**Programmable wheeled robot base for learning to code**

**Who and why**
- Our brand sells teaching kits online to schools and families. Pupils from ten up need a robot that drives straight out of the box, then grows with their own sensors, arms and computers.
- It ships by parcel, so it must arrive working. A worn wheel, motor or battery should be a ten-minute job with one screwdriver, not a return.

**Goals**
- Carries 9 kg on top, centred 20 mm ahead of the top's middle
- At least 0.4 m/s; climbs a 1 in 20 ramp fully loaded
- Crosses 8 mm door sills unloaded
- Runs 2 hours per charge without accessories
- Stops at stairs and table edges, sees obstacles ahead, and tells a touch on the left from one on the right
- Room inside for a 90 x 60 x 30 mm computer; it and the backs of accessory screws are reached without tools

**Must fit**
- Our accessories: M3 screws on a 12 mm square grid
- Accessory power: USB-C, 5 V 3 A, and 14.4 V 2 A
- Our dock: two contacts 92 mm apart, touching the robot's underside 10 mm above the floor; 20.5 V, 1.25 A; 38 kHz infrared beacon

**Limits**
- 380 mm across, 105 mm high, 3 kg
- Classrooms and homes: hard floors, short carpet, dust
- IEC 62368-1; battery to UN 38.3
- Survives 800 mm drops in its carton

**Business**
- 15,000 a year. Middle-priced: cost matters, but not ahead of durability.
- The maker moulds plastics and assembles in house. Regular suppliers cast, machine, press and bend metal, wind springs, mould rubber, print, cut foam, populate circuit boards and build battery packs.

# The design

**What the loads come to**

I set the origin on the floor between the wheels, with x forward and z up. The robot should weigh about 2.7 kg, so it moves 11.7 kg in all.

- Wheels: the payload puts 88 × 20/122 = 14.4 N on a caster 122 mm ahead of the axle. The rest, plus the robot's weight, gives each wheel at most (74 + 26)/2 = 50 N while it stands level.
- Ramp: 115 N × 0.05 for the slope, and as much again for rolling on carpet, is 11.5 N. On a 36 mm wheel radius that is 0.21 N m a wheel.
- Sill: the wheels must pull themselves over an edge, so friction decides.

**Layout choices**

| Choice | Taken | Rejected, and why |
|---|---|---|
| Steering | Two driven wheels on the body's centre line, caster ahead | Four driven wheels scrub sideways in every turn, which spoils measured turns, and double the motors |
| Wheel | 72 mm | At an 8 mm sill a 50 mm wheel needs friction of 1.08, a 72 mm one 0.81. A 90 mm wheel under a 2 mm roof and the 14.5 mm from deck underside to top passes 105 mm |
| Structure | Ribbed mouldings | Two 3 mm aluminium discs, 330 across, weigh 1.4 kg before anything is fitted |
| Reduction | Three spur stages | Two stages need about 8:1 each; a 13-tooth module 1 pinion then wants a 104 mm gear, larger than the wheel |
| Top plate | Twist lock | Screws need a tool each time a pupil wants the back of an M3 screw |

The main board and battery fill the front, and a drawer fills the rear. The drawer is 194 mm wide at its rim and 54 mm deep inside, so the computer fits with its wires. The same 12 mm grid of 3.5 mm holes runs over the top plate and the drawer's floor.

**Drive modules**

A brushed 385 motor is cheap and widely made. Its gears are 10:53, 13:52 and 13:39, together 63.6:1.

- Torque: 7 mN m × 63.6 × 0.78 = 0.35 N m rated, against 0.21 needed. The 2 A limit allows 1.0 N m.
- Speed: 122 rpm × π × 72 mm = 0.46 m/s.
- Last stage: 1.0 N m on a 19.5 mm pitch radius is 51 N. On a 6 mm face at module 1, with a form factor of 0.3, that is 28 MPa at peak and 10 MPa at rated torque, which suits the acetal gear and its PA6 pinion, as damp PA6 yields at about 45.
- Axle: 50 N acts 7.9 mm from the middle of the inner bush, which bends the 5.97 mm shaft with 19 MPa. A tyre that scrubs sideways with 40 N on its 36 mm radius makes that 88 MPa, and 91 where the hub's flat ends. Even doubled by that notch, it stays below the 240 that stainless 303 bears. Under the weight alone that bush carries 50 × 20.3/12.4 = 82 N; the scrub adds 40 × 36/12.4 = 116 N, which makes 5.5 MPa from the two.

The gearcase lies outboard of the wheel and the motor points inboard, ahead of the tyre. Two Hall sensors behind the motor count the turns of its rear shaft.

**Why the wheels are sprung, but weakly**

Three points always stand on a floor, so suspension isn't needed there. It matters when the nose or belly rides on a sill: the wheel must follow the floor down. Each gearcase therefore swings 24 degrees about a pin 73 mm from the axle, a 30 mm drop. Near the end of it a switch reports a lifted robot.

A spring strong enough for 50 N would hold an empty robot up with its arms fully dropped. I use about 9 N on a 47 mm lever, which gives 9 × 47/72 = 6 N at the tyre. The robot's weight pushes the arm onto a rib above the axle, and the payload bypasses the spring: 50 N on 18 mm² is 2.8 MPa.

**Caster and sills**

The 30 mm barrel roller would need a push of 1.9 times its load at an 8 mm edge. Two skids beside it lift the nose first and bring that down to about 1.5. The caster pulls out by hand for cleaning, past a rubber ring on its stem.

**Feeling a touch**

The bumper slides 5 mm on two posts 148 mm apart and yaws 1.2 degrees. Two sprung levers push it forward, and each has a flag in a light barrier on the main board, so left, right and centre read apart without contacts to wear. Lugs on the chassis take the knock at the end of travel. Behind an infrared-passing window sit seven obstacle sensors and two dock receivers; a small turret receives from all round.

**Top plate and drawer**

Four feet pass through the deck and turn 4 degrees under it. Crossed posts and a central ring carry the load across the 8.5 mm gap.

A robot spinning at peak torque makes a couple of 28 N × 0.235 m = 6.6 N m. The payload is 77 % of the mass and takes about 5 N m through the lock. Two steel leaves of about 12 N each, on 40 degree flanks at 133 mm radius with friction of 0.2, hold at most 4.0 N m. The seat's friction adds up to 88 × 0.2 × 0.09 = 1.6 N m, but less where the load rests on the central ring. That leaves hardly any margin, and on the ring none, so unless the user has declared the robot empty, the firmware changes each wheel's speed by no more than 0.4 m/s in a second, save to stop for an edge ahead or a touch. A spin then gains 0.4/0.1175 = 3.4 rad/s², and 9 kg placed 200 mm out take 9 × 0.2² × 3.4 = 1.2 N m.

A knock could still turn the plate loose under 9 kg, and so could a stop for an edge or a touch in mid-turn, when the payload may again take about 5 N m. An M3 × 10 thumb screw, packed in the box but not modelled, bars both: it drops by hand through a grid hole 128 mm from the middle into a boss on the deck. Accessories must leave that hole free, as the boss ends 0.5 mm under the plate and leaves no room for a nut. With friction of 0.6 the tyres hold the robot against 2 × 50 × 0.6 × 0.1175 = 7 N m, which puts 55 N on the screw. That makes 6 MPa in the plate's hole and 9 MPa at the boss's foot, of about 50 that the plastics bear, which leaves room for the robot's inertia in a sharp knock.

The drawer has the same leaf on each side. Tongues lengthen its side guide from 63 to 101 mm. With friction of 0.4, the short guide would jam when the nearly shut drawer is pushed 79 mm off centre; the long one jams only beyond 126 mm, close to the ends of the front panel.

**Pieces, materials, processes**

At 15,000 a year moulds pay for nearly every shape, so walls get draft, tall posts are cored, and undercuts are few.

| Pieces | Material | Process and what it asks |
|---|---|---|
| Chassis, bottom cover, deck, wheel housings | PC-ABS V0 | Moulded; flame-rated around the battery and main board; slides for pivot holes |
| Drawer, bumper shell, strip and carrier, cliff housings, badge | ABS | Moulded; slides for bumper openings |
| Top plate, buttons, light ring and guide, turret | PC | Moulded; tough or clear |
| Bumper window | Acrylic | Moulded, infrared-passing |
| Gearcases, hubs | PA6-GF30 | Moulded; stiff at bearing seats |
| Gears after the pinion | Acetal, PA6, acetal | Moulded; unlike pairs wear less |
| Bump levers, caster fork; roller | Acetal; PA6 | Moulded |
| Tyres | Natural rubber | Pressed, stretched over a keyed rim |
| Pinions; axles | Brass; stainless 303 | Turned and hobbed; turned, milled, ground |
| Caster stem | Steel C10C | Cold headed, zinc-plated |
| Detent leaves; battery contacts; charging pads | Stainless 301; phosphor bronze; brass | Stamped |
| Springs | Spring steel | Coiled |
| Circuit boards | FR4 | Etched, reflowed |

Motors, bushes, pins, magnets, switches, sensors, speaker, battery pack and screws are bought.

**Power and wiring**

The pack holds 26 Wh at 14.4 V. At an average of 10 W that is 2.6 hours. A rib in its pocket lets it in one way only. A dropped wheel or the centre button cuts the drives without the controller.

All the main board's sockets are on its top face. Each wheel cable loops under the encoder so that the arm can swing, and has 100 mm of slack so that the module comes out before it is unplugged. The bumper's flat cable arches over its travel, and the deck's cable has 110 mm to spare.

**Assembly and service**

1. Fit sensors, pads, contacts, levers and main board to the chassis.
2. Fit the finished wheel modules from below, three screws each.
3. Lower the bumper onto its posts and screw on its lower strip.
4. Fit the deck with eight screws, then battery and bottom cover with five.
5. Push in the caster, slide in the drawer, twist on the top plate.

Five cross-recess screws reach the battery; three more free a wheel module.

**Check against the brief**

- Size: met, 341 x 339 x 92 mm, of 380 across and 105 high.
- Mass: met by estimate, 2.7 of 3 kg: 2.5 in the pieces, and 0.2 allowed for wires and what the boards carry.
- 9 kg payload: axles and rests have margin; the hubs' grip on the axles' flats at 1.0 N m must be worked out; the deck's stiffness and, with its thumb screw, the top plate's lock are to be tested.
- Speed: forward and empty the drives give 0.46 m/s, but the stop at an edge must still be shown at 0.4. Backward, the firmware keeps to 0.2, loaded or empty; if the buyer needs 0.4, a support behind the axle must allow harder braking. Loaded, the edges allow only 0.3: does the buyer need 0.4 there too? If so, the front sensors must look further ahead, as stopping would take 11.7 × 0.4²/(2 × 38) = 25 of their 27 mm and leave too little to react in.
- Loaded ramp: met, 0.21 of 0.35 N m.
- 8 mm sill: missed at the friction of 0.6 used below for braking, which gets the wheels over 5 mm. It needs friction of 0.81, and the notched tread should help, but a grippier rubber must be found by test; it may wear faster.
- 2 hours: met by estimate, 2.6 at an average of 10 W. A USB load of 15 W cuts it to about one.
- Obstacles and touch: provided, range and threshold to be tested.
- Edges: forward, missed at full load and full speed. Grip limits the braking: with friction of 0.6 and the whole mass centred 100 mm up, the wheels keep about 64 N and hold back 38 N. Stopping then takes 11.7 × 0.46²/(2 × 38) = 33 mm, and the front sensors look only 27 mm ahead of the roller's contact, so the firmware keeps to 0.3 m/s, which takes 14 mm, unless the user has declared the robot empty; the motors' current can't tell, as a loaded robot draws little downhill. Unloaded, missed at full speed by estimate: with two thirds of the weight on the wheels, stopping takes 0.46²/(2 × 0.6 × 9.81 × 0.67) = 27 mm, all there is. The firmware must keep to 0.4, which leaves 7 mm, to be tested, or the front sensors must move ahead. Backward, to be tested: the front sensors would see an edge there only after the wheels had gone over it, so two more beside the drawer look down in the wheels' tracks, 68 mm behind the axle. Hard braking backward lifts the nose, under a high load on the ramp at 0.5 m/s². The firmware therefore brakes at 0.4 and keeps to 0.2 m/s backward, which takes 0.2²/(2 × 0.4) = 50 mm and leaves 18 mm, or 0.09 s, to react in.
- Computer space, M3 grid, dock contacts: met, with 90 x 78 mm of drawer floor, and pads 92 mm apart and 10 mm above the floor; the thumb screw takes one hole of the grid. Finding the beacon and charging: to be tested.
- Power outlets: provided at the ratings asked, heating to be tested.
- Ten-minute repair, carton drops, short carpet and dust: to be tested.
- Standards: to be tested, the pack to UN 38.3 by its maker. The fire-enclosure rules may not accept plain ABS in the deck over the main board or in the wheel housings, which close the floor beside it, so both have the chassis's V0 grade, at a higher price. Whether the bumper's ABS and acrylic may stay in front of the board, and the drawer's ABS under the adapter board, must be checked.
- Cost: not costed; prices are needed before release.

Weak spots that stay open:

- Nothing stands behind the axle. A load there, by estimate 0.6 kg in the drawer of an otherwise empty robot, tips the tail down; a skid must be added there.
- A payload centred 200 mm above the floor lifts the nose at about 20/200 × 9.81 = 1 m/s². On the 1 in 20 ramp only half of that remains, so the firmware's 0.4 m/s² stays just below it; a higher payload can still lift the nose there. How high will the buyer's loads stand?
- The skids can lift the nose onto a 16 mm sill, which the wheels can't follow: that needs friction of 1.5. The skids need a blunt face above 8 mm.
- There is no separate emergency stop: will the centre button do for the buyer?
- The thumb screw guards a heavy load only if it is put in. Without it, a knock or a hard stop in mid-turn can turn the top plate loose. The lock needs a catch that closes by itself.

**Open points**

The model that follows doesn't have these changes yet:

- Holding up its release: the buyer's answers, and the empty robot's stop at an edge, which may move the front sensors further ahead; the changes to skids and lock; the hubs' grip, which may need a longer seat on the axles.
- Holding up its release too, but of the moulds only the tyres' own: their rubber, as its shrinkage sets that mould's size.

design.py (build123d, millimetres) builds the pieces and their assembly, and ends with product, the parts list, where each made piece names the folder of its shop programs. Its other words: bodies: what moves as one, the first standing still; joins: how the copies of a body hold; joints: a tree, each at 0 in the pose drawn; after: joints that move first; holds_by: the pair that keeps a setting, or hand, or load; stops: copies that meet at the end of a range; couples: gears, screws, belts and cables; followers: pushed along until they touch; rolls: how it runs on the floor; springs: their two ends; cables: drawn only; order: each copy with the way it comes from, and how far; show: about six seconds of the product at work; comes_out: pulls right out; along: threaded on before the wire is fixed; bends: pressed aside as the other moves; limbs: a latch, tab or flap that bends as part of its piece; carries: the load of its use; yearly: how many are made in a year; spec: the ratings, loads, sizes and flows of such a product; turn: leaves its place by turning; drives: what moves each axis; tools: tool points with their payload. Part 1 of 3:

FILE: design.py
"""Round educational robot base: two sprung drive wheels, a caster, a floating bumper, a twist-off faceplate and a cargo bay."""

from functools import cache
from math import acos, atan2, cos, degrees, dist, hypot, pi, radians, sin, tan

from build123d import *


# x forward, y to the left, z up; the origin lies on the floor between the wheels.
DRAFT, LEAST_DRAFT, LEAD_IN = 1, 0.6, 0.3
AXIS = [(0, 0)]
SIDES = (1, -1)  # left, right

# Body
BODY_R, LEAN = 164.5, 3  # radius at the floor's underside; the walls lean in by this angle
FLOOR, FLOOR_TOP = 19, 22
WALL, WELL_FLOOR = 3, 2.4
BODY_END = -4.5  # where the rear wall stops short of the bumper
SKIRT_BOTTOM = 22.4
DECK_TOP, DECK_UNDER, DECK_R = 80.5, 77.5, 152.5
RIM_R, RIM_TOP, RIM_EDGE = 150.7, 84, 81.6
CHASSIS_R, CHASSIS_BULGE, WALL_TOP, WELL_TOP = 158.5, 166.4, 62, 71
DECK_POSTS, POST_TOP = [(-54, 111), (-38, 66), (12, 83)], 69.3
COVER_SCREWS = [(-14, 82), (-14, -82), (108, 27), (108, -27), (36, 0)]
COVER_Z, COVER_R, COVER_FLAT_R, COVER_REAR, COVER_WALL = 10, 148, 139, -44, 3
BOSS_D, BOSS_TOP, PILOT, CLEAR = 6.6, 30, 2.3, 3.2  # for the 2.9 screws
SMALL_BOSS_D, SMALL_PILOT, SMALL_CLEAR = 5.5, 1.8, 2.4  # for the 2.2 screws
SKID_Y, SKID = 28, [(157, FLOOR), (157, 18), (133, 6), (127, 6), (117, COVER_Z), (117, 11), (140, 11), (147, FLOOR)]  # side view

# Faceplate: 3.5 holes on a 12 grid take M3 hardware
TOP, PLATE_UNDER = 92, 89
PLATE_R, PLATE_FLAT_R, PLATE_EDGE = 146.5, 136, 82
GRID, GRID_HOLE, GRID_R = 12, 3.5, 133
BADGE_D, BADGE_T = 29, 1.2
BUTTON_X, BUTTON_PITCH, BIG_BUTTON_D, SMALL_BUTTON_D, RING_D = 70, 34.5, 33, 13.5, 38
DISH_W, DISH_L, DISH_R, DISH_Z, DISH_UNDER, DISH_SLOPE = 63, 119, 30, 84, 81.5, 30
SLOT_X, SLOT_R, SLOT_W = -116, 131.5, 62
SCOOP_TOP, SCOOP_BOTTOM = (154, 32), (149, 19.5)  # centre's x and radius
THUMB_ANGLE, MARK_ANGLE = 51, 114
CROSSES, CROSS_SPAN, REAR_POST_X = [(30, 90), (-66, 66)], 11.5, -90
TWIST, FOOT_ARC, FOOT_R, LEG_R, FOOT_Z = 4, 3.2, 149.8, 144.2, 75.35
NUB_R, NUB_ANGLES, NUB_DEPTH = 133, (120, -128), 1.2  # the detents stand near the rear feet
LOCK_AT, LOCK_BOSS_D, LOCK_BORE, LOCK_TOP = (96, 84), 8, 4, 88.5  # under a grid hole; a thumb screw dropped in bars the twist
PAD_Z, PAD_BAR_X, PAD_PINS = 79.3, 46, [(46, 22), (46, -22)]
WELL_Z, PROP_X, PROP_Y, PLATE_RING_D = 77.5, 11, 8.4, 24

# Bumper
BUMPER_X, BUMPER_R, BUMPER_END = 3, 173.4, 2.5  # centre of its arc, radius at the floor's underside, ends
END_ANGLE, END_R = 72, 90  # from here the ends draw in on a tighter arc
BUMPER_BOTTOM, STRIP_Z = 21.6, 18.4
SHOULDER = [(148, 87.4), (161, 82.2), (172, 71.5)]  # radius and height of the domed top
LIP_R = 153.4
WINDOW_X, WINDOW_Z, WINDOW_TOP, WINDOW_R, WINDOW_T, WINDOW_GAP = 44, 43, 70.5, 12, 1.8, 0.4
BUMPER_WALL, UPPER_WALL, WALL_STEP, END_FLAT, END_FLAT_Y = 3.2, 3.6, 41, 13.5, 166.5
TURRET_X, TURRET_D, TURRET_SEAT, CAP_Z = 151, 17.5, 84.5, 90.5
TURRET_UNDER, KEEPER = 81, (136, 142.5, 38)
STRIP_ANGLES, END_SCREW_ANGLE, STRIP_SCREW_IN, STRIP_BOSS_TOP = (10, 30, 50), 103, 5.2, 31
CARRIER_SCREWS, CARRIER_R, CARRIER_OUT, CARRIER_Z, CARRIER_TOP = (26, 46), 160, 166.8, 66, 69
EYE_ANGLES, EYE_R, EYE_SIZE = (65, 38, 20, 3, -14, -34, -65), 164, (5.5, 5, 14)
HOMING_X, HOMING_Z, HOMING_SIZE, VANE_T = 162, 47.5, (4, 5, 5), 2  # the dock receivers' backs and middles
GUIDE, GUIDE_D, BUMP_TRAVEL, BUMP_YAW = (120, 74), 6.4, 5, 1.2
TAB_X, TAB_Y, TAB_Z, STRIP_W, BUMPER_FOOT = 107, 68, 64.5, 4, 13
BUFFERS, SIDE_BUFFER, BUFFER_TOP, REST_AT, REST_TOP = [(-42, -34), (-25, -15), (-6, 6), (15, 25), (34, 42)], (76, 93), 27, (20, 153), 80
LEVER_PIVOT, LEVER_Z, LEVER_TOP, NOSE_ANGLE, NOSE_R = (138, 32), 42, 45.5, 37, 3
FLAG_X, PEG_X, PEG_Y, PEG_D, LEVER_SPRING_Z, LEVER_HUB_D = 112, 122, 61, 3, 48.5, 11
LEVER_SIDES, LEVER_STOP_X, LEVER_FREE = (-5, 2.5), (112, 118), 1.2  # without the bumper a lever turns so many degrees to its stop
LEVER_HUB_TOP, SPIGOT_TOP, FLAG_EDGE = 51, 51.3, 0.4  # the hub reaches above the spring's pull; the flag ends so far past the beam

# Cargo bay
BAY_EDGE, BAY_TOP, BAY_CORNER, BAY_FACE_T = -90, 74, 8, 3
BAY_FRONT, BAY_HALF, BAY_Z, BAY_RAIL, BAY_RIM, BAY_FLAT_R = -50, 100, 11, 66, 68.4, 140
BAY_NUB_X, BAY_NUB_H, BAY_NUB_DEPTH, BAY_LEAF_Y, RAIL_END = -55, 1.3, 0.6, 97.8, -119
BAY_PLAY, TONGUE_X, TONGUE_W, BAY_GRIP = 0.3, -10, 9, (28, 50, 66)  # the grip: half width, bottom and top

# Drive: points are (x, z); levels are distances from the middle plane
TRACK, WHEEL_D, WHEEL_W, RIM_D = 235, 72, 15, 64
TREAD_COUNT, TREAD_DEPTH, HUB_LAND, TYRE_KEYS, TYRE_STRETCH = 24, 1.8, 4.5, 12, 0.3
AXLE, PIVOT, DROP = (0, WHEEL_D / 2), (72, 22), 24
# Module, pinion's teeth, wheel's teeth and profile shift, from the motor on: 63.6 to 1
STAGES = [(0.5, 10, 53, 0.4), (0.7, 13, 52, 0.3), (1, 13, 39, 0.3)]
SHAFT_BEARINGS = (65, -30, 15)  # direction of each stage from its wheel to its pinion
BACKLASH = 0.07  # in modules, off each tooth
FIRST_FACE, SECOND_FACE, FIRST_SEAT = (129.5, 132.9), (135, 139.3), 129.3
FIRST_PIN, SECOND_PIN = (2, 14, 127.3), (4, 18, 123.4)  # diameter, length and inner end
CASE_IN, CASE_FLOOR, CASE_SPLIT, CASE_LOW, CASE_OUT, CASE_WALL = 126, 128, 132.5, 135.8, 142, 2
CASE_EARS = [(-21, 21), (-19.5, 53), (62.5, 58.5), (60, 19.5)]
BARREL_D, BARREL_IN, BARREL_OUT, TAIL_IN, TAIL_L = 8.5, 108.3, 136.1, 116, 11
PIVOT_SEAT, PIVOT_BORE, PIVOT_IN, PIVOT_L, BARREL_LAND, CHEEK_X = 3.95, 4.2, 104, 35, 4, 66.2
BUSH_D, BUSH_SEAT, BUSH_L, INNER_BUSH, OUTER_BUSH = 9, 8.92, 6, 122.4, 134.8
AXLE_D, AXLE_IN, AXLE_OUT, AXLE_FLAT, FLAT_END, AXLE_CHAMFER = 5.97, 107.8, 140.5, 2.2, 119.8, 0.4
KNURL_D, KNURL_IN, KNURL_OUT, CLIP_AT, GROOVE_D, GROOVE_W = 6.35, 128.6, 134.6, 109.2, 4, 0.75
MOTOR_D, MOTOR_L, MOTOR_SHAFT, MOTOR_SCREW_PITCH, MOTOR_TAG_PITCH, MOTOR_TAG_L = 27.7, 37.8, 2.3, 16, 22, 4.5  # 385 can
PINION_AT, PINION_L, PINION_BORE, PINION_MOUTH = 129.2, 4, 2.28, 2.8
SPACER, MAGNET_GAP = (14, 8.2, 2), 2.4  # the spacer keeps the encoder board's solder joints off the can
HORN, HORN_R, SPRING_PEG_X, SPRING_PEG_D, SPRING_Y, STOP_Z = (56, 69.3), 3.5, -34, 4.5, 134, 62
STOP_RIB = (127, 129.5)  # the arm's rest stands clear between the tyre and the spring
HOUSING_Z, HOUSING_TOP, MOTOR_BOX_TOP, HOUSING_WALL = 16.6, 75.5, 64.5, 2
HOUSING_REAR, HOUSING_FRONT, HOUSING_IN, HOUSING_OUT, MOTOR_BOX_X, MOTOR_BOX_Y = -41.4, 79.3, 103.6, 145.3, 25, 75.6
HOUSING_PLAN = [(HOUSING_REAR, HOUSING_IN), (HOUSING_FRONT, HOUSING_IN), (HOUSING_FRONT, 137.8), (54, HOUSING_OUT), (HOUSING_REAR, HOUSING_OUT)]
HOUSING_EARS = [(86, 101), (-47.5, 136), (10, 97.5)]
PORCH_X, PORCH_Y, PORCH_ROOF = 87, (113, 135.3), 28
SWITCH_AT, SWITCH_SIZE, SNAP_Y = (82, 123.5), (5.3, 13.3, 6.5), 4
SWITCH_STROKE, SWITCH_PRESSED = 2.2, 1.4  # it trips at 0.8, which is 4 before the wheel's full drop
WHEEL_SOCKET_X, PLUG_SLOT = 63, (52, 68, 80.5, 87.5)  # the slot passes a six-way JST PH plug

# Caster
CASTER_X, TRAIL, ROLLER_D, ROLLER_W, ROLLER_SEAT = 127, 5, 30, 15, 2.95
FORK_D, FORK_PLATE, FORK_TOP, SOCKET_D, SOCKET_Z, SOCKET_TOP = 45, 31.2, 38.8, 47, 40, 51.2
STEM_D, STEM_TOP, COLLAR_D, STEM_BOSS_D, CHEEK_T = 5, 54.8, 8.5, 10.5, 2.8
GRIP_RING, GRIP_Z, GRIP_W = (4, 1), 51.8, 1.6  # an O-ring's bore and cord, and its groove

# Electrics
BATTERY_X, BATTERY_SIZE, POCKET_Z = 73, (44, 134, 28.8), 46.5
BATTERY_KEY, KEY_RIB = (40, 4, 3, 19), 2.4  # the pack's groove: y, width, depth, and the height of its closed end
CONTACT_X, CONTACT_PITCH, BARRIER_H = 76, 9, 3
LEAF_EAR, LEAF_R, LEAF_PLAY = 4, 2, 0.15
CONTACT_T, CONTACT_W, CONTACT_RUNS, CONTACT_BENDS = 0.3, 6, (8.5, 11, 4), (22, -57)
DETENT_T, DETENT_W, DETENT_RUNS, DETENT_BENDS = 0.5, 8, (8.5, 14, 3.5), (18, -58)
PAD_AT, PAD_W, PAD_T, PAD_R, PAD_SCREW_X, PAD_LEG_X, PAD_TIP_X, PAD_EAR_X = (123, 46), 16, 0.5, 0.5, 106, 113, 131, 102
CLIFFS = [(148.6, 46, 107), (59.7, 149.5, 163.5), (-68, 115, 90)]  # place, and the way the ear points
CLIFF_L, CLIFF_W, CLIFF_EAR, CLIFF_SEAT = 21, 7.4, 15, 28
CLIFF_EYE, CLIFF_BASE, CLIFF_Z = (18, 5, 7), 13, 20.2  # the sensor's size, the distance between its lenses and its underside
TRACKER, TRACKER_PITCH, TRACKER_Z = (103, 87), 22, 28
SPEAKER, SPEAKER_D, SPEAKER_Z = (-8, 0), 28, 23.5
MAIN_BOARD, MAIN_Z, MAIN_SCREWS = (14, 122, 66), 63.9, [(20, 60), (108, 60), (60, 23)]
ADAPTER_BOARD, ADAPTER_Z, ADAPTER_SCREWS, BLUE_LAMP = (-74, -44, 52), 70, [(-68, 46), (-49, 18)], (-54, -42)
BUMPER_BOARD, BUMPER_BOARD_Z, BUMPER_BOARD_SCREW = (139, 161, 32), 70, (150, 12)
BOARD_T, BOARD_CORNER, BARRIER_SIZE = 1.6, 2, (13, 6, 10.5)
ENCODER_D, ENCODER_T, ENCODER_BORE, TAG_HOLE, PIGTAIL_R, WHEEL_CABLE_D = 28, 1.2, 8.6, 1.6, 11.3, 3
SIDE_SOCKETS = {"wheel": WHEEL_SOCKET_X, "drop": 75.5, "cliff": 84.5, "tracker": 96}  # along the main board's sides
FRONT_CLIFF_Y, DOCK_SOCKET_Y, LINK_Y, POWER_SOCKET, LAMP_R = 46, 56.5, 24, (117, 19.5), 17.6
WIRE_SLOT, PAD_SLOT = (84, 92, -18, 18), (102, 109.5, 33.5, 39.5)  # they pass the battery's plug and a two-way JST PH plug
POWER_PEGS = [(POWER_SOCKET[0] - 4.68, POWER_SOCKET[1] + side * 2.35) for side in SIDES]  # of the Micro-Fit 3.0 header
KEY_SIZE, KEY_STEM_D, KEY_HIGH, KEY_TRAVEL = (6, 3.5), 3.4, 13, 0.25  # tactile switch


def polar(r, angle, centre=(0, 0)):
    return centre[0] + r * cos(radians(angle)), centre[1] + r * sin(radians(angle))


def both(points):
    """The points on the left, and their mirror images on the right."""
    return [(x, side * y) for x, y in points for side in SIDES]


def leaned(r, z):
    """Radius at height z of a wall that has radius r at the floor's underside."""
    return r - (z - FLOOR) * tan(radians(LEAN))


def on_bumper(r, angles):
    return both([polar(r, a, (BUMPER_X, 0)) for a in angles])


def strip_screws(inset=STRIP_SCREW_IN):
    return on_bumper(BUMPER_R - inset, STRIP_ANGLES) + both([polar(END_R - inset, END_SCREW_ANGLE, END_CENTRE)])


def leaf_crest(runs, bends, t):
    """How far a leaf's crest lies from its screw, and how high over its seat."""
    a = radians(bends[0])
    return runs[0] - LEAF_EAR + (2 * LEAF_R + t) * sin(a) + runs[1] * cos(a), (2 * LEAF_R + t) * (1 - cos(a)) + runs[1] * sin(a) + t


END_CENTRE = polar(BUMPER_R - END_R, END_ANGLE, (BUMPER_X, 0))
SPANS = [m * (a + b) / 2 for m, a, b, _ in STAGES]
SECOND = polar(SPANS[2], SHAFT_BEARINGS[2], AXLE)
FIRST = polar(SPANS[1], SHAFT_BEARINGS[1], SECOND)
MOTOR = polar(SPANS[0], SHAFT_BEARINGS[0], FIRST)
MOTOR_ANGLE = SHAFT_BEARINGS[0] - 90
MOTOR_SCREWS = [polar(side * MOTOR_SCREW_PITCH / 2, MOTOR_ANGLE, MOTOR) for side in SIDES]
WHEEL_IN, WHEEL_OUT = (TRACK - WHEEL_W) / 2, (TRACK + WHEEL_W) / 2
TAIL_STOP = PIVOT[1] + BARREL_D / 2
SPRING_ENDS = (SPRING_PEG_X + SPRING_PEG_D / 2 + 0.15, HORN[0] - HORN_R - 0.15)
SPRING_L = SPRING_ENDS[1] - SPRING_ENDS[0]
LEVER_SPRING_L = PEG_Y - LEVER_PIVOT[1] - PEG_D
NOSE = polar(leaned(BUMPER_R - UPPER_WALL, LEVER_TOP) - NOSE_R, NOSE_ANGLE, (BUMPER_X, 0))
LEVER_WEB = polar(SOCKET_D / 2 + 1, degrees(atan2(LEVER_PIVOT[1], LEVER_PIVOT[0] - CASTER_X)), (CASTER_X, 0))  # a web ties each lever's post to the caster's socket
HOOK_ANGLES = [side * a for a in (THUMB_ANGLE, MARK_ANGLE) for side in SIDES]
BUTTONS = [(BUTTON_X, k * BUTTON_PITCH) for k in (-1, 0, 1)]
CLIFF_PLACES = [(x, side * y, side * a) for x, y, a in CLIFFS for side in SIDES]
CLIFF_SCREWS = [polar(CLIFF_EAR, a, (x, y)) for x, y, a in CLIFF_PLACES]
TRACKER_SCREWS = [(TRACKER[0] + side * TRACKER_PITCH / 2, TRACKER[1]) for side in SIDES]
POCKET = (BATTERY_X - BATTERY_SIZE[0] / 2 - 1, BATTERY_X + BATTERY_SIZE[0] / 2 + 1, BATTERY_SIZE[1] / 2 + 1)
CONTACT_YS = [(k - 1.5) * CONTACT_PITCH for k in range(4)]
DETENT_REACH, DETENT_RISE = leaf_crest(DETENT_RUNS, DETENT_BENDS, DETENT_T)
NUB_Z = DECK_TOP + DETENT_RISE - NUB_DEPTH
PLATE_LEAVES = [(polar(DETENT_REACH + 2.85, a + 90, polar(NUB_R, a)), a - 90) for a in NUB_ANGLES]  # screw, and the way the leaf points
BAY_LEAVES = [(place, 0) for place in both([(BAY_NUB_X - DETENT_REACH - 2.48, BAY_LEAF_Y)])]
BAY_LEAF_Z = BAY_RIM + BAY_NUB_H - BAY_NUB_DEPTH + DETENT_RISE
RAIL_Y = BAY_HALF + BAY_PLAY - (BAY_RAIL - FLOOR_TOP) * tan(radians(LEAST_DRAFT)) + WALL / 2
ENCODER_AT = CASE_IN - MOTOR_L - SPACER[2]
MAGNET_AT = ENCODER_AT - ENCODER_T - MAGNET_GAP
HOMING = both([(HOMING_X, (VANE_T + HOMING_SIZE[1]) / 2 + 0.05)])
CLIFF_TILT = degrees(atan2(CLIFF_BASE / 2, CLIFF_Z + 1))
GEAR_IN, GEAR_OUT = CASE_FLOOR + 0.2, CASE_OUT - CASE_WALL - 0.2
WHEEL_COIL, LEVER_COIL = (7, 0.8, SPRING_L), (5, 0.6, LEVER_SPRING_L)  # outside, wire and fitted length
YAW_ARM, YAW_BEARING = dist(END_CENTRE, (GUIDE[0], 0)), degrees(atan2(END_CENTRE[1], END_CENTRE[0] - GUIDE[0]))
YAWED_END = polar(YAW_ARM, YAW_BEARING + BUMP_YAW, (GUIDE[0] - BUMP_TRAVEL / 2, 0))
SNAP_X, SNAP_Z = SWITCH_AT[0] + SWITCH_SIZE[0] / 2 + 0.15, PORCH_ROOF + SWITCH_SIZE[2] + 0.1
CHEEK_Y = ROLLER_W / 2 + 0.2
PAD_RUNS, PAD_BENDS = (PAD_LEG_X - PAD_EAR_X - PAD_R - PAD_T, FLOOR - COVER_Z - 2 * (PAD_R + PAD_T), PAD_TIP_X - PAD_LEG_X - PAD_R), (-90, 90)
PIGTAIL, PIGTAIL_AT = polar(-PIGTAIL_R, MOTOR_ANGLE, MOTOR), ENCODER_AT - ENCODER_T - WHEEL_CABLE_D / 2 - 0.6
MOTOR_TAGS = both([(0, MOTOR_TAG_PITCH / 2)])


# ---------------------------------------------------------------- sketches and features


def rect(x0, x1, y0, y1, r=0):
    with BuildSketch() as s:
        with Locations(((x0 + x1) / 2, (y0 + y1) / 2)):
            RectangleRounded(abs(x1 - x0), abs(y1 - y0), r) if r else Rectangle(abs(x1 - x0), abs(y1 - y0))
    return s.sketch


def discs(d, centres=AXIS):
    with BuildSketch() as s:
        with Locations(*centres):
            Circle(d / 2)
    return s.sketch


def polygon(points, r=0):
    turn = sum(a[0] * b[1] - a[1] * b[0] for a, b in zip(points, [*points[1:], points[0]]))
    with BuildSketch() as s:
        Polygon(*(points if turn > 0 else points[::-1]), align=None)
        if r:
            fillet(s.vertices(), r)
    return s.sketch


def strip(a, b, width):
    """A straight bar from a to b."""
    return Pos(*a) * Rot(0, 0, degrees(atan2(b[1] - a[1], b[0] - a[0]))) * rect(0, dist(a, b), -width / 2, width / 2)


def sector(r0, r1, a0, a1, centre=(0, 0)):
    with BuildSketch() as s:
        with BuildLine():
            inner, outer = (ThreePointArc(*(polar(r, a, centre) for a in (a0, (a0 + a1) / 2, a1))) for r in (r0, r1))
            Line(inner @ 0, outer @ 0)
            Line(inner @ 1, outer @ 1)
        make_face()
    return facing_up(s.sketch)


def belt(circles):
    """The outline of a belt laid round circles (centre, radius), given anticlockwise."""
    pairs = list(zip(circles, [*circles[1:], circles[0]]))
    ways = [degrees(atan2(b[1] - a[1], b[0] - a[0]) - acos((ra - rb) / dist(a, b))) for (a, ra), (b, rb) in pairs]
    with BuildSketch() as s:
        with BuildLine():
            for k, ((a, ra), (b, rb)) in enumerate(pairs):
                wrap = (ways[k] - ways[k - 1]) % 360
                ThreePointArc(*(polar(ra, ways[k - 1] + wrap * f, a) for f in (0, 0.5, 1)))
                Line(polar(ra, ways[k], a), polar(rb, ways[k], b))
        make_face()
    return facing_up(s.sketch)


def teeth(module, count, shift):
    """Involute spur teeth, 20 degrees, one of them on +x."""
    pitch, pressure = module * count / 2, radians(20)
    base, tip, root = pitch * cos(pressure), pitch + module * (1 + shift), pitch - module * (1.25 - shift)
    involute = lambda a: tan(a) - a
    half = lambda r: degrees((pi / 2 + 2 * shift * tan(pressure) - BACKLASH) / count + involute(pressure) - involute(acos(min(base / r, 1))))
    start = base if base > root + 0.05 else root
    flank = (start, (start + tip) / 2, tip)
    with BuildSketch() as s:
        with BuildLine():
            for k in range(count):
                a, step = 360 * k / count, 360 / count
                for side in SIDES:
                    ThreePointArc(*(polar(r, a + side * half(r)) for r in flank))
                    if start > root:
                        Line(polar(root, a + side * half(start)), polar(start, a + side * half(start)))
                Line(polar(tip, a - half(tip)), polar(tip, a + half(tip)))
                Line(polar(root, a + half(start)), polar(root, a + step - half(start)))
        make_face()
    return facing_up(s.sketch)


def facing_up(sketch):
    return Sketch([f if f.normal_at().Z > 0 else -f for f in sketch.faces()])


def rise(sketch, z0, z1, taper=DRAFT, mode=Mode.ADD):
    """Extrudes the sketch from height z0 to z1, up or down, narrowing by the draft angle."""
    way = (0, 0, 1 if z1 > z0 else -1)
    solids = extrude(Pos(0, 0, z0) * sketch, amount=abs(z1 - z0), dir=way, mode=Mode.PRIVATE).solids()
    if taper:
        solids = [s.draft(s.faces() - s.faces().filter_by(Plane.XY), Plane((0, 0, z0), z_dir=way), taper) for s in solids]
    add(solids, mode=mode)


def sink(sketch, z0, z1, taper=0):
    """Cuts a hole or pocket from height z0 to z1."""
    rise(sketch, z0, z1, taper, Mode.SUBTRACT)


def bore(d, centres, z0, z1, lead=LEAD_IN):
    """Straight holes with a lead-in at z0."""
    sink(discs(d, centres), z0, z1)
    sink(discs(d + 2 * lead, centres), z0, z0 + (lead if z1 > z0 else -lead), 45)


def spin(profile, centre=(0, 0), mode=Mode.ADD):
    """Revolves a profile of (radius, height) about the upright through centre."""
    sketch = polygon(profile) if isinstance(profile, list) else profile
    revolve(Pos(*centre) * (Plane.XZ * sketch), Axis((*centre, 0), (0, 0, 1)), mode=mode)


def across(sketch, y0, y1, mode=Mode.ADD):
    """Extrudes a side view of (x, z) from y0 to y1."""
    extrude(Pos(0, y0, 0) * (Plane.XZ * sketch), amount=y1 - y0, dir=(0, 1, 0), mode=mode)


def posts(centres, d, foot, top, hollow_from, solid=10.5):
    """Tall screw posts, d across at the top, cored from below up to their solid ends."""
    grow = 2 * (top - foot) * tan(radians(LEAST_DRAFT))
    rise(discs(d + grow, centres), foot, top, LEAST_DRAFT)
    sink(discs(d - 4 + grow, centres), hollow_from, top - solid, LEAST_DRAFT)


def ribs(lines, t, z0, z1):
    rise(Sketch([f for a, b in lines for f in strip(a, b, t).faces()]), z0, z1, LEAST_DRAFT)


def mirrored(lines):
    return [((a[0], side * a[1]), (b[0], side * b[1])) for a, b in lines for side in SIDES]


def opposite(shape):
    """The other hand of a piece."""
    with BuildPart() as p:
        mirror(shape, about=Plane.XZ)
    return p.part


def body_cone(inset, z0, z1):
    """Profile of the leaning rear wall's outside, moved in by inset."""
    return [(0, z0), (leaned(BODY_R - inset, z0), z0), (leaned(BODY_R - inset, z1), z1), (0, z1)]


# ---------------------------------------------------------------- chassis, deck and cover


def buffers(depth):
    """Lugs that the bumper's shell meets at the end of its travel, and its strip at the end of its yaw"""
    front, side = BUMPER_R - BUMPER_WALL - 0.25, END_R - STRIP_W - 0.35
    lugs = [sector(front - depth, front, a, b, (BUMPER_X - BUMP_TRAVEL, 0)) for a, b in BUFFERS]
    lugs += [sector(side - depth, side, *sorted(s * a for a in SIDE_BUFFER), (YAWED_END[0], s * YAWED_END[1])) for s in SIDES]
    return Sketch([lug.face() for lug in lugs])


def chassis_plan():
    with BuildSketch() as s:
        add(discs(2 * BODY_R) & rect(BAY_EDGE, BODY_END, -200, 200))
        add(discs(2 * (BODY_R - BAY_FACE_T - 0.6)) & rect(-200, BAY_EDGE, -200, 200))
        add(discs(2 * CHASSIS_R, [(BUMPER_X, 0)]) & rect(BODY_END, 200, -200, 200))
        add([sector(140, CHASSIS_BULGE, 54, 75), sector(140, CHASSIS_BULGE, -75, -54)])
        add(rect(-200, BAY_FRONT + 1, WALL / 2 - RAIL_Y + 0.05, RAIL_Y - WALL / 2 - 0.05), mode=Mode.SUBTRACT)
        add([rect(BODY_END, 40, side * 155, side * 170) for side in SIDES], mode=Mode.SUBTRACT)
        add(buffers(15))
    return s.sketch


def wheel_opening(side, grow=0.4):
    with BuildSketch() as s:
        add(polygon(HOUSING_PLAN, 3))
        add(rect(MOTOR_BOX_X, HOUSING_FRONT, MOTOR_BOX_Y, HOUSING_IN + 10))
        add(rect(PIVOT[0], PORCH_X, *PORCH_Y))
        offset(amount=grow, kind=Kind.INTERSECTION)
    return s.sketch if side > 0 else facing_up(s.sketch.mirror(Plane.XZ))


def cliff_openings(gap):
    return Sketch([(Pos(x, y) * Rot(0, 0, a) * rect(-CLIFF_L / 2 - gap, CLIFF_L / 2 + gap, -CLIFF_W / 2 - gap, CLIFF_W / 2 + gap, 1.5)).face() for x, y, a in CLIFF_PLACES])


def pad_squares(half):
    return Sketch([rect(x - half, x + half, y - half, y + half, 1).face() for x, y in both([PAD_AT])])


def grille():
    return discs(3.8, [SPEAKER, *(polar(5.6 * ring, 60 * k / ring, SPEAKER) for ring in (1, 2) for k in range(6 * ring))])


def pocket_plan(grow=0):
    return rect(POCKET[0] - grow, POCKET[1] + grow, -POCKET[2] - grow, POCKET[2] + grow, 3 + grow)


def make_chassis():
    half, gap = WALL / 2, 0.8 + WALL / 2
    well_in, well_out, well_rear, well_front = RAIL_Y, HOUSING_OUT + gap, HOUSING_REAR - gap, MOTOR_BOX_X - gap
    bay_wall, roof, caster = BAY_FRONT + 1 + half, POCKET_Z + WALL, [(CASTER_X, 0)]
    contacts = [(CONTACT_X, y) for y in CONTACT_YS]
    screws = COVER_SCREWS + both(HOUSING_EARS)
    small_screws = both([(PAD_SCREW_X, PAD_AT[1])])
    with BuildPart() as p:
        rise(chassis_plan(), FLOOR, FLOOR_TOP)
        # Lips that locate the deck's wall, and kerbs behind the bumper
        rise(sector(158.4, 160.9, 93, 122) + sector(158.4, 160.9, -122, -93), FLOOR_TOP, FLOOR_TOP + 4, LEAN + 1)
        rise(Sketch([sector(CHASSIS_R - 3.5, CHASSIS_R - 0.5, a, b, (BUMPER_X, 0)).face() for a, b in ((-8, 8), (26, 53), (-53, -26))]), FLOOR_TOP, LEVER_Z - 2)
        rise(buffers(WALL), FLOOR_TOP, BUFFER_TOP, LEAN)
        # Rests under the bumper's ends, and props under the middle of the deck
        for x, y in both([REST_AT]):
            way = 1 if y > 0 else -1
            rise(rect(x - 2, x + 2, way * well_out, y + way * 1.9), FLOOR_TOP, DECK_UNDER - 0.4, LEAST_DRAFT)
            rise(rect(x - 1.2, x + 1.2, y - 1.1, y + 1.1), DECK_UNDER - 0.4, REST_TOP)
        for x, y in both([(PROP_X, PROP_Y)]):
            rise(rect(x - 1.6, x + 1.6, y - 2.6, y + 2.6) + rect(x - 4.5, x, y - 1.5, y + 1.5), FLOOR_TOP, DECK_UNDER - 0.1, LEAST_DRAFT)
        # Bay rails, bay bulkhead and wheel wells
        ribs(mirrored([((RAIL_END, RAIL_Y), (well_rear, RAIL_Y))]), WALL, FLOOR_TOP, BAY_RAIL - 0.1)
        ribs([((bay_wall, -RAIL_Y), (bay_wall, RAIL_Y))], WALL, FLOOR_TOP, WALL_TOP)
        ribs(mirrored([((well_rear - half, well_out), (36, well_out)), ((bay_wall, well_in), (well_front + half, well_in))]), WALL, FLOOR_TOP, WELL_TOP)
        ribs(mirrored([((well_rear, well_in), (well_rear, well_out))]), WALL, FLOOR_TOP, WELL_TOP - 1)
        ribs([((well_front, -well_in), (well_front, well_in))], WALL, FLOOR_TOP, WALL_TOP - 2)
        ribs([((bay_wall, y), (POCKET[0] - 1, y)) for y in (-48, -24, 24, 48)], 2.8, FLOOR_TOP, roof - 1)
        ribs([((-25, -well_in), (-25, well_in)), ((PROP_X, -49.4), (PROP_X, 49.4))], 2.8, FLOOR_TOP, WALL_TOP - 3)
        ribs(mirrored([((bay_wall, 66), (-4, 66)), ((-4, 83), (well_front, 83)), ((well_front, 60), (POCKET[0] - 1, 60))]), 2.8, FLOOR_TOP, roof - 1.5)
        ribs(mirrored([((-4, 24), (-4, well_in)), ((-80, RAIL_Y), (-80, 130)), ((-98, RAIL_Y), (-98, 119))]), 2.8, FLOOR_TOP, WALL_TOP - 3)
        for side in SIDES:
            rise(sector(152, 155, *sorted((side * 106.4, side * 130))), FLOOR_TOP, WALL_TOP + 2, LEAST_DRAFT)
        # Battery pocket
        rise(pocket_plan(WALL), FLOOR_TOP, roof)
        sink(pocket_plan(), FLOOR, POCKET_Z, DRAFT)
        ribs([((POCKET[0], y), (POCKET[1], y)) for y in (-50, 50)], 2, POCKET_Z, COVER_Z + COVER_WALL + BATTERY_SIZE[2] + 0.1)
        # A rib enters the pack's groove, so that it goes in one way only; barriers clock the contacts and keep them apart
        ribs([((POCKET[1] + 1, BATTERY_KEY[0]), (POCKET[1] - BATTERY_KEY[2] - 0.5, BATTERY_KEY[0]))], KEY_RIB, POCKET_Z, BATTERY_KEY[3] + 1)
        lanes = [(k - 2) * CONTACT_PITCH for k in range(5)]
        ribs([((CONTACT_X - 21, y), (CONTACT_X + LEAF_EAR + 2, y)) for y in lanes], CONTACT_PITCH - CONTACT_W - 2 * LEAF_PLAY, POCKET_Z, POCKET_Z - BARRIER_H)
        rise(discs(SMALL_BOSS_D, contacts), roof, POCKET_Z + 10)
        sink(discs(SMALL_PILOT, contacts), POCKET_Z, POCKET_Z + 8.5)
        sink(rect(*WIRE_SLOT, 2), POCKET_Z, roof)
        # Caster socket
        rise(discs(SOCKET_D + 4.8, caster), FLOOR_TOP, SOCKET_Z + 2.4)
        rise(discs(STEM_BOSS_D, caster), SOCKET_Z, SOCKET_TOP)
        sink(discs(SOCKET_D, caster), FLOOR, SOCKET_Z, DRAFT)
        bore(STEM_D + 0.25, caster, SOCKET_Z, SOCKET_TOP, 0.5)
        # Pedestals of the charging pads
        rise(pad_squares(9), FLOOR, COVER_Z + PAD_T)
        sink(pad_squares(6.8), FLOOR_TOP, COVER_Z + PAD_T + 2.2, DRAFT)
        # Speaker pocket
        rise(discs(SPEAKER_D + 4, [SPEAKER]), FLOOR_TOP, SPEAKER_Z + 4)
        sink(discs(SPEAKER_D + 0.3, [SPEAKER]), SPEAKER_Z + 4, SPEAKER_Z, DRAFT)
        sink(discs(SPEAKER_D - 3, [SPEAKER]), SPEAKER_Z, FLOOR, DRAFT)
        # Posts for the deck, the bumper's guides, the main board and the bump levers
        posts(both(DECK_POSTS), 8.5, FLOOR_TOP, POST_TOP, FLOOR)
        ribs(mirrored([((105, GUIDE[1]), (GUIDE[0] - 4, GUIDE[1]))]), WALL, FLOOR_TOP, TAB_Z)
        posts(both([GUIDE]), 9.5, FLOOR_TOP, TAB_Z, FLOOR)
        rise(discs(GUIDE_D, both([GUIDE])), TAB_Z, POST_TOP)
        bore(PILOT, both(DECK_POSTS + [GUIDE]), POST_TOP, POST_TOP - 9)
        posts(both(MAIN_SCREWS[:2]), 7.5, FLOOR_TOP, MAIN_Z, FLOOR)
        posts(both(MAIN_SCREWS[2:]), 7.5, roof, MAIN_Z, POCKET_Z)
        bore(PILOT, both(MAIN_SCREWS), MAIN_Z, MAIN_Z - 9)
        ribs(mirrored([(LEVER_PIVOT, LEVER_WEB)]), 2.4, FLOOR_TOP, SOCKET_Z)
        posts(both([LEVER_PIVOT]), 8.5, FLOOR_TOP, LEVER_Z, FLOOR, WALL)
        rise(discs(6, both([LEVER_PIVOT])), LEVER_Z, SPIGOT_TOP, LEAST_DRAFT)
        bore(PILOT, both([LEVER_PIVOT]), SPIGOT_TOP, LEVER_Z - 0.5)
        rise(discs(4.4, both([(PEG_X, PEG_Y)])), FLOOR_TOP, LEVER_TOP)
        ribs(mirrored([((PEG_X, PEG_Y), (PEG_X, GUIDE[1] - 3.6))]), 2.4, FLOOR_TOP, LEVER_TOP - 1)
        rise(discs(PEG_D, both([(PEG_X, PEG_Y)])), LEVER_TOP, LEVER_SPRING_Z + 4, LEAST_DRAFT)
        # Stops that keep the levers' springs stretched while the bumper is off
        x0, x1 = LEVER_STOP_X
        y = LEVER_PIVOT[1] + LEVER_SIDES[1] + (LEVER_PIVOT[0] - x0) * tan(radians(LEVER_FREE)) - (LEVER_TOP - FLOOR_TOP) * tan(radians(LEAST_DRAFT))
        rise(Sketch([rect(x0 - 0.3, x1, side * y, side * (y + WALL)).face() for side in SIDES]), FLOOR_TOP, LEVER_TOP + 0.5, LEAST_DRAFT)
        # Short bosses
        rise(discs(BOSS_D, screws), FLOOR_TOP, BOSS_TOP)
        bore(PILOT, screws, FLOOR, BOSS_TOP - 2)
        rise(discs(SMALL_BOSS_D, small_screws), FLOOR_TOP, BOSS_TOP)
        sink(discs(SMALL_PILOT, small_screws), FLOOR, BOSS_TOP - 2)
        rise(discs(SMALL_BOSS_D, CLIFF_SCREWS + TRACKER_SCREWS), FLOOR_TOP, CLIFF_SEAT)
        sink(discs(SMALL_PILOT, CLIFF_SCREWS + TRACKER_SCREWS), CLIFF_SEAT, FLOOR + 1.4)
        # Openings in the floor
        for side in SIDES:
            sink(wheel_opening(side), FLOOR, FLOOR_TOP)
        sink(cliff_openings(0.15), FLOOR, FLOOR_TOP)
        sink(discs(13, [TRACKER]) + [rect(*PAD_SLOT[:2], side * PAD_SLOT[2], side * PAD_SLOT[3], 1) for side in SIDES], FLOOR, FLOOR_TOP)
    return p.part


def bay_opening(gap=0):
    """Side view of the bay's face, smaller by gap."""
    edge, top = BAY_EDGE - gap, BAY_TOP - gap
    with BuildSketch() as s:
        add(polygon([(-200, 0), (edge + 0.3, 0), (edge - 0.4, top), (-200, top)]))
        fillet(s.vertices().group_by(Axis.Y)[-1].sort_by(Axis.X)[-1], BAY_CORNER - gap)
    return s.sketch


def rim_profile():
    return [(RIM_R, DECK_UNDER), (leaned(BODY_R, DECK_UNDER), DECK_UNDER), (leaned(BODY_R, RIM_EDGE), RIM_EDGE), (RIM_R + 1.5, RIM_TOP), (RIM_R + 0.3, RIM_TOP - 0.5)]


def cable_slot(inset):
    with BuildSketch() as s:
        add(discs(2 * (SLOT_R - inset)) & rect(-200, SLOT_X - inset, inset - SLOT_W / 2, SLOT_W / 2 - inset))
        fillet(s.vertices(), 5 - inset)
    return s.sketch


def well_plan(grow=0):
    return rect(BUTTON_X - 32 - grow, BUTTON_X + 27 + grow, -50 - grow, 54 + grow, 14 + grow)


def leaf_kerbs(leaves, sides=SIDES):
    """Lines beside the detent leaves' ears; 1.6 ribs on them keep the leaves from turning."""
    beside = lambda place, way, side: polar(side * (DETENT_W / 2 + LEAF_PLAY + 0.8), way + 90, place)
    return [tuple(polar(end * LEAF_EAR, way, beside(place, way, side)) for end in SIDES) for place, way in leaves for side in sides]


def make_deck():
    screws, boards = both(DECK_POSTS + [GUIDE]), both(ADAPTER_SCREWS)
    inside = leaned(BODY_R - WALL, 79.6)
    with BuildPart() as p:
        # Rear wall and rim, with the bay's opening
        spin([(leaned(BODY_R - WALL, SKIRT_BOTTOM), SKIRT_BOTTOM), (leaned(BODY_R, SKIRT_BOTTOM), SKIRT_BOTTOM), *rim_profile()[2:], (RIM_R, DECK_TOP), (RIM_R, DECK_UNDER), (RIM_R + 2.4, DECK_UNDER), (RIM_R + 2.6, 81.2), (inside, 79.6)])
        across(polygon([(BODY_END - 0.7, SKIRT_BOTTOM - 1), (200, SKIRT_BOTTOM - 1), (200, TOP), (BODY_END + 0.3, TOP)]), -200, 200, Mode.SUBTRACT)
        across(bay_opening(), -200, 200, Mode.SUBTRACT)
        # Plate, ribs and the well under the buttons
        rise(discs(2 * DECK_R), DECK_UNDER, DECK_TOP, LEAN)
        ribs([((x, -89), (x, 89)) for x in (-108, -84, -20, 2)], 2, DECK_UNDER, 72.5)
        ribs(mirrored([((-126, 66), (10, 66)), ((-108, 36), (-84, 36)), ((-108, 12), (-84, 12)), ((-40, 36), (10, 36)), ((-40, 12), (10, 12)), ((-108, 86), (4, 86)), ((-136, 36), (-108, 36))]), 2, DECK_UNDER, 72)
        # These hold the bay's flanges down, and flank its leaves
        hold_y = BAY_LEAF_Y + DETENT_W / 2 + LEAF_PLAY + 1
        ribs(mirrored([((-112, hold_y), (BAY_FRONT, hold_y))]), 2, DECK_UNDER, BAY_RIM + 0.4)
        rise(well_plan(2.4), DECK_UNDER, WELL_Z - WELL_FLOOR)
        sink(well_plan(), DECK_TOP, WELL_Z, LEAN)
        # Screw wells; the front pair and three pairs of ribs hold the bumper's carrier down, so that it can't cock
        ribs(mirrored([((KEEPER[0], KEEPER[2]), KEEPER[1:]), ((GUIDE[0] + 4, GUIDE[1]), (GUIDE[0] + 12, GUIDE[1]))]), 2, DECK_UNDER, POST_TOP)
        ribs(mirrored([((105, GUIDE[1]), (GUIDE[0] - 4, GUIDE[1]))]), 2, DECK_UNDER, POST_TOP)
        rise(discs(11, screws), DECK_UNDER, POST_TOP)
        sink(discs(7, screws), DECK_TOP, POST_TOP + WELL_FLOOR, DRAFT)
        sink(discs(CLEAR, screws), POST_TOP, POST_TOP + WELL_FLOOR)
        # Bosses for the adapter board and the four detent leaves
        rise(discs(SMALL_BOSS_D, boards), DECK_UNDER, ADAPTER_Z + BOARD_T)
        sink(discs(SMALL_PILOT, boards), ADAPTER_Z + BOARD_T, DECK_TOP - 1.4)
        upper, lower = ([place for place, _ in leaves] for leaves in (PLATE_LEAVES, BAY_LEAVES))
        rise(discs(SMALL_BOSS_D, upper), DECK_UNDER, DECK_TOP - 10)
        sink(discs(SMALL_PILOT, upper), DECK_TOP, DECK_TOP - 8.6)
        ribs(leaf_kerbs(PLATE_LEAVES), 1.6, DECK_TOP, DECK_TOP + 1.5)
        rise(discs(SMALL_BOSS_D, lower), DECK_UNDER, BAY_LEAF_Z)
        rise(discs(SMALL_BOSS_D, lower), DECK_TOP, RIM_TOP)
        sink(discs(SMALL_PILOT, lower), BAY_LEAF_Z, BAY_LEAF_Z + 8.2)
        ribs(mirrored(leaf_kerbs(BAY_LEAVES[:1], [-1])), 1.6, DECK_UNDER, BAY_LEAF_Z - 1.5)
        # Boss for the thumb screw that bars the twist; its blind hole leaves the deck closed
        rise(discs(LOCK_BOSS_D, [LOCK_AT]), DECK_TOP, LOCK_TOP)
        sink(discs(LOCK_BORE, [LOCK_AT]), LOCK_TOP, DECK_TOP)
        # Keyholes of the twist lock, and openings for light, switches and cables
        half = FOOT_ARC / 2 + 0.04
        for a in HOOK_ANGLES:
            sink(sector(LEG_R - 0.4, PLATE_R + 0.4, a - half, a + TWIST + half) + sector(LEG_R - 0.4, FOOT_R + 0.4, a + TWIST - half - 0.3, a + TWIST + half), DECK_UNDER, DECK_TOP)
        sink(discs(RING_D + 0.2, BUTTONS[1:2]) + discs(5.5, BUTTONS[::2]), WELL_Z - WELL_FLOOR, WELL_Z)
        sink(cable_slot(1) + discs(8, [BLUE_LAMP]) + discs(24, [(TURRET_X - 2, 0)]), DECK_UNDER, DECK_TOP)
    return p.part


def cover_room():
    with BuildPart() as p:
        spin([(0, COVER_Z + COVER_WALL), (COVER_FLAT_R - 1, COVER_Z + COVER_WALL), (COVER_R - 3.5, FLOOR), (0, FLOOR)], (BUMPER_X, 0))
        rise(rect(COVER_REAR + COVER_WALL, 200, -200, 200), FLOOR, COVER_Z, DRAFT, Mode.INTERSECT)
    return p.part


def skids():
    with BuildPart() as p:
        across(polygon(SKID), -2 * SKID_Y, 2 * SKID_Y)
        blades = [rect(SKID[4][0] - 1, SKID[0][0], side * SKID_Y - 1.4, side * SKID_Y + 1.4).face() for side in SIDES]
        rise(Sketch(blades), FLOOR, 0, DRAFT, Mode.INTERSECT)
    return p.part


def make_bottom_cover():
    """Traps the battery"""
    inside = COVER_Z + COVER_WALL
    with BuildPart() as p:
        spin([(0, COVER_Z), (COVER_FLAT_R, COVER_Z), (COVER_R - 0.1, FLOOR - 1), (COVER_R, FLOOR), (0, FLOOR)], (BUMPER_X, 0))
        rise(rect(COVER_REAR, 200, -200, 200), FLOOR, COVER_Z, DRAFT, Mode.INTERSECT)
        add(cover_room(), mode=Mode.SUBTRACT)
        ribs([((COVER_REAR + 1, y), (POCKET[0] - 4, y)) for y in (-60, -24, 24, 60)], 1.6, inside, FLOOR)
        ribs([((POCKET[0] - 4, -72), (POCKET[0] - 4, 72))], 1.6, inside, FLOOR - 0.5)
        # Two skids lift the nose onto a sill, until its edge lies well under the roller's axle
        add(skids())
        rise(discs(11, COVER_SCREWS), inside, FLOOR)
        sink(discs(7, COVER_SCREWS), COVER_Z, HOUSING_Z, DRAFT)
        sink(discs(CLEAR, COVER_SCREWS), HOUSING_Z, FLOOR)
        for side in SIDES:
            sink(rect(-60, 92, side * (HOUSING_IN - 3), side * 200, 3), COVER_Z, FLOOR, DRAFT)
        sink(rect(CASTER_X - SOCKET_D / 2, 200, -SOCKET_D / 2, SOCKET_D / 2, SOCKET_D / 2 - 1) + discs(13, [TRACKER]), COVER_Z, FLOOR, DRAFT)
        sink(Sketch([rect(PAD_LEG_X - 1.2, x + 9.5, y - 9.5, y + 9.5, 1).face() for x, y in both([PAD_AT])]), COVER_Z, FLOOR, DRAFT)
        sink(grille(), COVER_Z, inside)
    return p.part


# ---------------------------------------------------------------- faceplate


def dish(grow, floor, corner):
    with BuildPart() as p:
        rise(rect(BUTTON_X - DISH_W / 2 - grow, BUTTON_X + DISH_W / 2 + grow, -DISH_L / 2 - grow, DISH_L / 2 + grow, DISH_R + grow), TOP, floor, DISH_SLOPE)
        fillet(p.edges().group_by(Axis.Z)[0], corner)
    return p.part


def scoop(grow):
    """The hollow in the rim that clears the turret."""
    with BuildPart() as p:
        sections = [Pos(x, 0, z) * discs(2 * (r + grow)) for (x, r), z in ((SCOOP_BOTTOM, PLATE_EDGE + 0.5), (SCOOP_TOP, TOP))]
        loft(sections)
        rise(discs(2 * (SCOOP_BOTTOM[1] + grow), [(SCOOP_BOTTOM[0], 0)]), PLATE_EDGE + 0.5, DECK_TOP - 1, 0)
    return p.part


def bevel_band(r0, r1, low, high):
    """A strip of the faceplate's bevel between two radii, from low to high above its surface."""
    z = lambda r: TOP - (r - PLATE_FLAT_R) * (TOP - PLATE_EDGE) / (PLATE_R - PLATE_FLAT_R)
    return polygon([(r0, z(r0) + low), (r1, z(r1) + low), (r1, z(r1) + high), (r0, z(r0) + high)])


def swept(profile, spans, mode=Mode.ADD):
    """Revolves a profile about the robot's axis through each span (middle angle, arc)."""
    add([revolve(Rot(0, 0, a - arc / 2) * (Plane.XZ * profile), Axis.Z, arc, mode=Mode.PRIVATE) for a, arc in spans], mode=mode)


@cache
def faceplate_room():
    with BuildPart() as p:
        spin([(0, DECK_TOP), (LEG_R - 0.2, DECK_TOP), (PLATE_FLAT_R - 1, PLATE_UNDER), (0, PLATE_UNDER)])
        swept(polygon([(134, 84), (141, 83), (140.8, PLATE_UNDER), (134, PLATE_UNDER)]), [(side * THUMB_ANGLE, 5.6) for side in SIDES])
        add([dish(3, DISH_UNDER, 4.5), scoop(3.4)], mode=Mode.SUBTRACT)
    return p.part


def grid_holes():
    def free(x, y):
        from_dish = hypot(x - BUTTON_X, max(abs(y) - (DISH_L - DISH_W) / 2, 0)) - DISH_W / 2
        in_slot = x < SLOT_X and abs(y) < SLOT_W / 2
        in_scoop = hypot(x - SCOOP_TOP[0], y) < SCOOP_TOP[1] + 3
        return BADGE_D / 2 + 2 < hypot(x, y) < GRID_R and from_dish > 4.5 and not in_slot and not in_scoop

    return [(GRID * i, GRID * j) for i in range(-11, 12) for j in range(-11, 12) if free(GRID * i, GRID * j)]

def make_faceplate():
    thumbs = [side * THUMB_ANGLE for side in SIDES]
    with BuildPart() as p:
        with BuildSketch(Plane.XZ) as profile:
            Polygon((0, DECK_TOP), (PLATE_R + 0.03, DECK_TOP), (PLATE_R, PLATE_EDGE), (PLATE_FLAT_R, TOP), (0, TOP), align=None)
            fillet(profile.vertices().group_by(Axis.Y)[-1].sort_by(Axis.X)[-1], 2)
        revolve(axis=Axis.Z)
        add(dish(0, DISH_Z, 3), mode=Mode.SUBTRACT)
        fillet(p.faces().filter_by(Plane.XY).sort_by(Axis.Z)[-1].inner_wires()[0].edges(), 3)
        add(scoop(0), mode=Mode.SUBTRACT)
        # Thumb tabs in their recesses, grip ribs beside them, and the marks over the rear feet
        swept(bevel_band(137, 145.5, -0.7, 2), [(a, 12) for a in thumbs] + [(side * MARK_ANGLE, 5.5) for side in SIDES], Mode.SUBTRACT)
        swept(polygon([(136.5, 86), (143.4, 83), (143, TOP - 1.4), (142.4, TOP - 0.8), (136.5, TOP - 0.8)]), [(a, 8) for a in thumbs])
        swept(bevel_band(138, 145.5, -0.5, 0.9), [(a + side * (7.4 + 1.6 * k), 0.8) for a in thumbs for side in SIDES for k in range(5)])
        add(faceplate_room(), mode=Mode.SUBTRACT)
        # Cable slot with its collar
        rise(cable_slot(0), PLATE_UNDER, DISH_Z)
        sink(cable_slot(0), TOP, TOP - 2, 45)
        sink(cable_slot(2), TOP - 2, DISH_Z, DRAFT)
        # Four crossed posts and a plain one carry the payload to the deck
        for x, y in both(CROSSES):
            rise(strip((x - CROSS_SPAN / 2, y), (x + CROSS_SPAN / 2, y), 1.8) + strip((x, y - CROSS_SPAN / 2), (x, y + CROSS_SPAN / 2), 1.8), PLATE_UNDER, DECK_TOP)
        rise(rect(REAR_POST_X - 3, REAR_POST_X + 3, -0.9, 0.9), PLATE_UNDER, DECK_TOP)
        for a in NUB_ANGLES:
            rise(Rot(0, 0, a) * rect(NUB_R - 3, NUB_R + 3, -1.8, 1.8), PLATE_UNDER, NUB_Z + 1)
            rise(Rot(0, 0, a) * rect(NUB_R - 2.9, NUB_R + 2.9, -1.7, 1.7), NUB_Z + 1, NUB_Z, 50)
        # A pad keeps the wall even under the badge, and a ring carries the middle to the deck
        rise(discs(BADGE_D + 1), PLATE_UNDER, PLATE_UNDER - BADGE_T, 30)
        rise(discs(PLATE_RING_D) - discs(PLATE_RING_D - 3.8), PLATE_UNDER - BADGE_T, DECK_TOP)
        # Feet of the twist lock, and pins for the button pad
        for a in HOOK_ANGLES:
            rise(sector(LEG_R, PLATE_R, a - FOOT_ARC / 2, a + FOOT_ARC / 2), DECK_TOP, FOOT_Z + 2, 0)
            rise(sector(LEG_R, FOOT_R, a - FOOT_ARC / 2, a + FOOT_ARC / 2), FOOT_Z + 2, FOOT_Z)
        rise(discs(2, PAD_PINS), DISH_UNDER + 0.5, PAD_Z)
        sink(discs(BADGE_D + 0.2), TOP, TOP - BADGE_T)
        sink(discs(RING_D + 0.2, BUTTONS[1:2]) + discs(SMALL_BUTTON_D + 0.7, BUTTONS[::2]), DISH_Z, DISH_UNDER)
        sink(discs(GRID_HOLE, grid_holes()), TOP, PLATE_UNDER)
    return p.part


def make_badge():
    with BuildPart() as p:
        rise(discs(BADGE_D), TOP - BADGE_T, TOP, LEAN)
    return p.part


def make_button_pad():
    caps = [(BUTTONS[0], SMALL_BUTTON_D, 0), (BUTTONS[1], BIG_BUTTON_D - 0.4, 12), (BUTTONS[2], SMALL_BUTTON_D, 0)]
    with BuildPart() as p:
        # Bar and flexures
        rise(rect(PAD_BAR_X - 2.5, PAD_BAR_X + 2.5, -37.5, 37.5, 1), PAD_Z, DISH_UNDER)
        for (x, y), d, spread in caps:
            for dy in {spread, -spread}:
                rise(strip((PAD_BAR_X, y + dy), (x, y + dy), 3 if spread else 5), PAD_Z, PAD_Z + 1.1)
            spin([(0, PAD_Z), (d / 2, PAD_Z), (d / 2 - 0.1, DISH_Z), (d / 2 - 0.4, DISH_Z + 0.3), (0, DISH_Z + 0.3)], (x, y))
            sink(discs(d - 3.2, [(x, y)]), PAD_Z, DISH_Z - 1.6, DRAFT)
            rise(discs(3, [(x, y)]), DISH_Z - 1.6, PAD_Z)
        sink(discs(2.1, PAD_PINS), PAD_Z, DISH_UNDER)
    return p.part


def make_light_ring():
    with BuildPart() as p:
        under = DISH_UNDER - 1
        spin([(BIG_BUTTON_D / 2 + 0.3, under), (RING_D / 2 + 1.5, under), (RING_D / 2 + 1.5, DISH_UNDER), (RING_D / 2, DISH_UNDER), (RING_D / 2 - 0.05, DISH_Z), (BIG_BUTTON_D / 2 + 0.2, DISH_Z)], BUTTONS[1])
    return p.part


def make_light_guide():
    """Leads the six lamps' light up to the ring"""
    under, foot = WELL_Z - WELL_FLOOR, MAIN_Z + BOARD_T + 2.5
    with BuildPart() as p:
        spin([(16.2, foot), (RING_D / 2 - 0.1, foot), (RING_D / 2, under - 1.5), (RING_D / 2 + 2, under - 1.5), (RING_D / 2 + 2, under), (RING_D / 2, under), (RING_D / 2 - 0.05, WELL_Z), (16.4, WELL_Z)], BUTTONS[1])
    return p.part


# ---------------------------------------------------------------- cargo bay


def tray_body(inset):
    """The tray's outside, or its inside, before the face trims the rear."""
    slope = (FLOOR + 0.2 - BAY_Z) / (BODY_R - BAY_FACE_T - BAY_FLAT_R)
    with BuildPart() as p:
        rise(rect(-260, BAY_FRONT - inset, inset - BAY_HALF, BAY_HALF - inset, 6 - inset), BAY_RIM, BAY_Z - 1)
        spin([(0, BAY_Z + inset), (BAY_FLAT_R, BAY_Z + inset), (BAY_FLAT_R + 100, BAY_Z + inset + 100 * slope), (BAY_FLAT_R + 100, BAY_RIM), (0, BAY_RIM)], mode=Mode.INTERSECT)
    return p.part
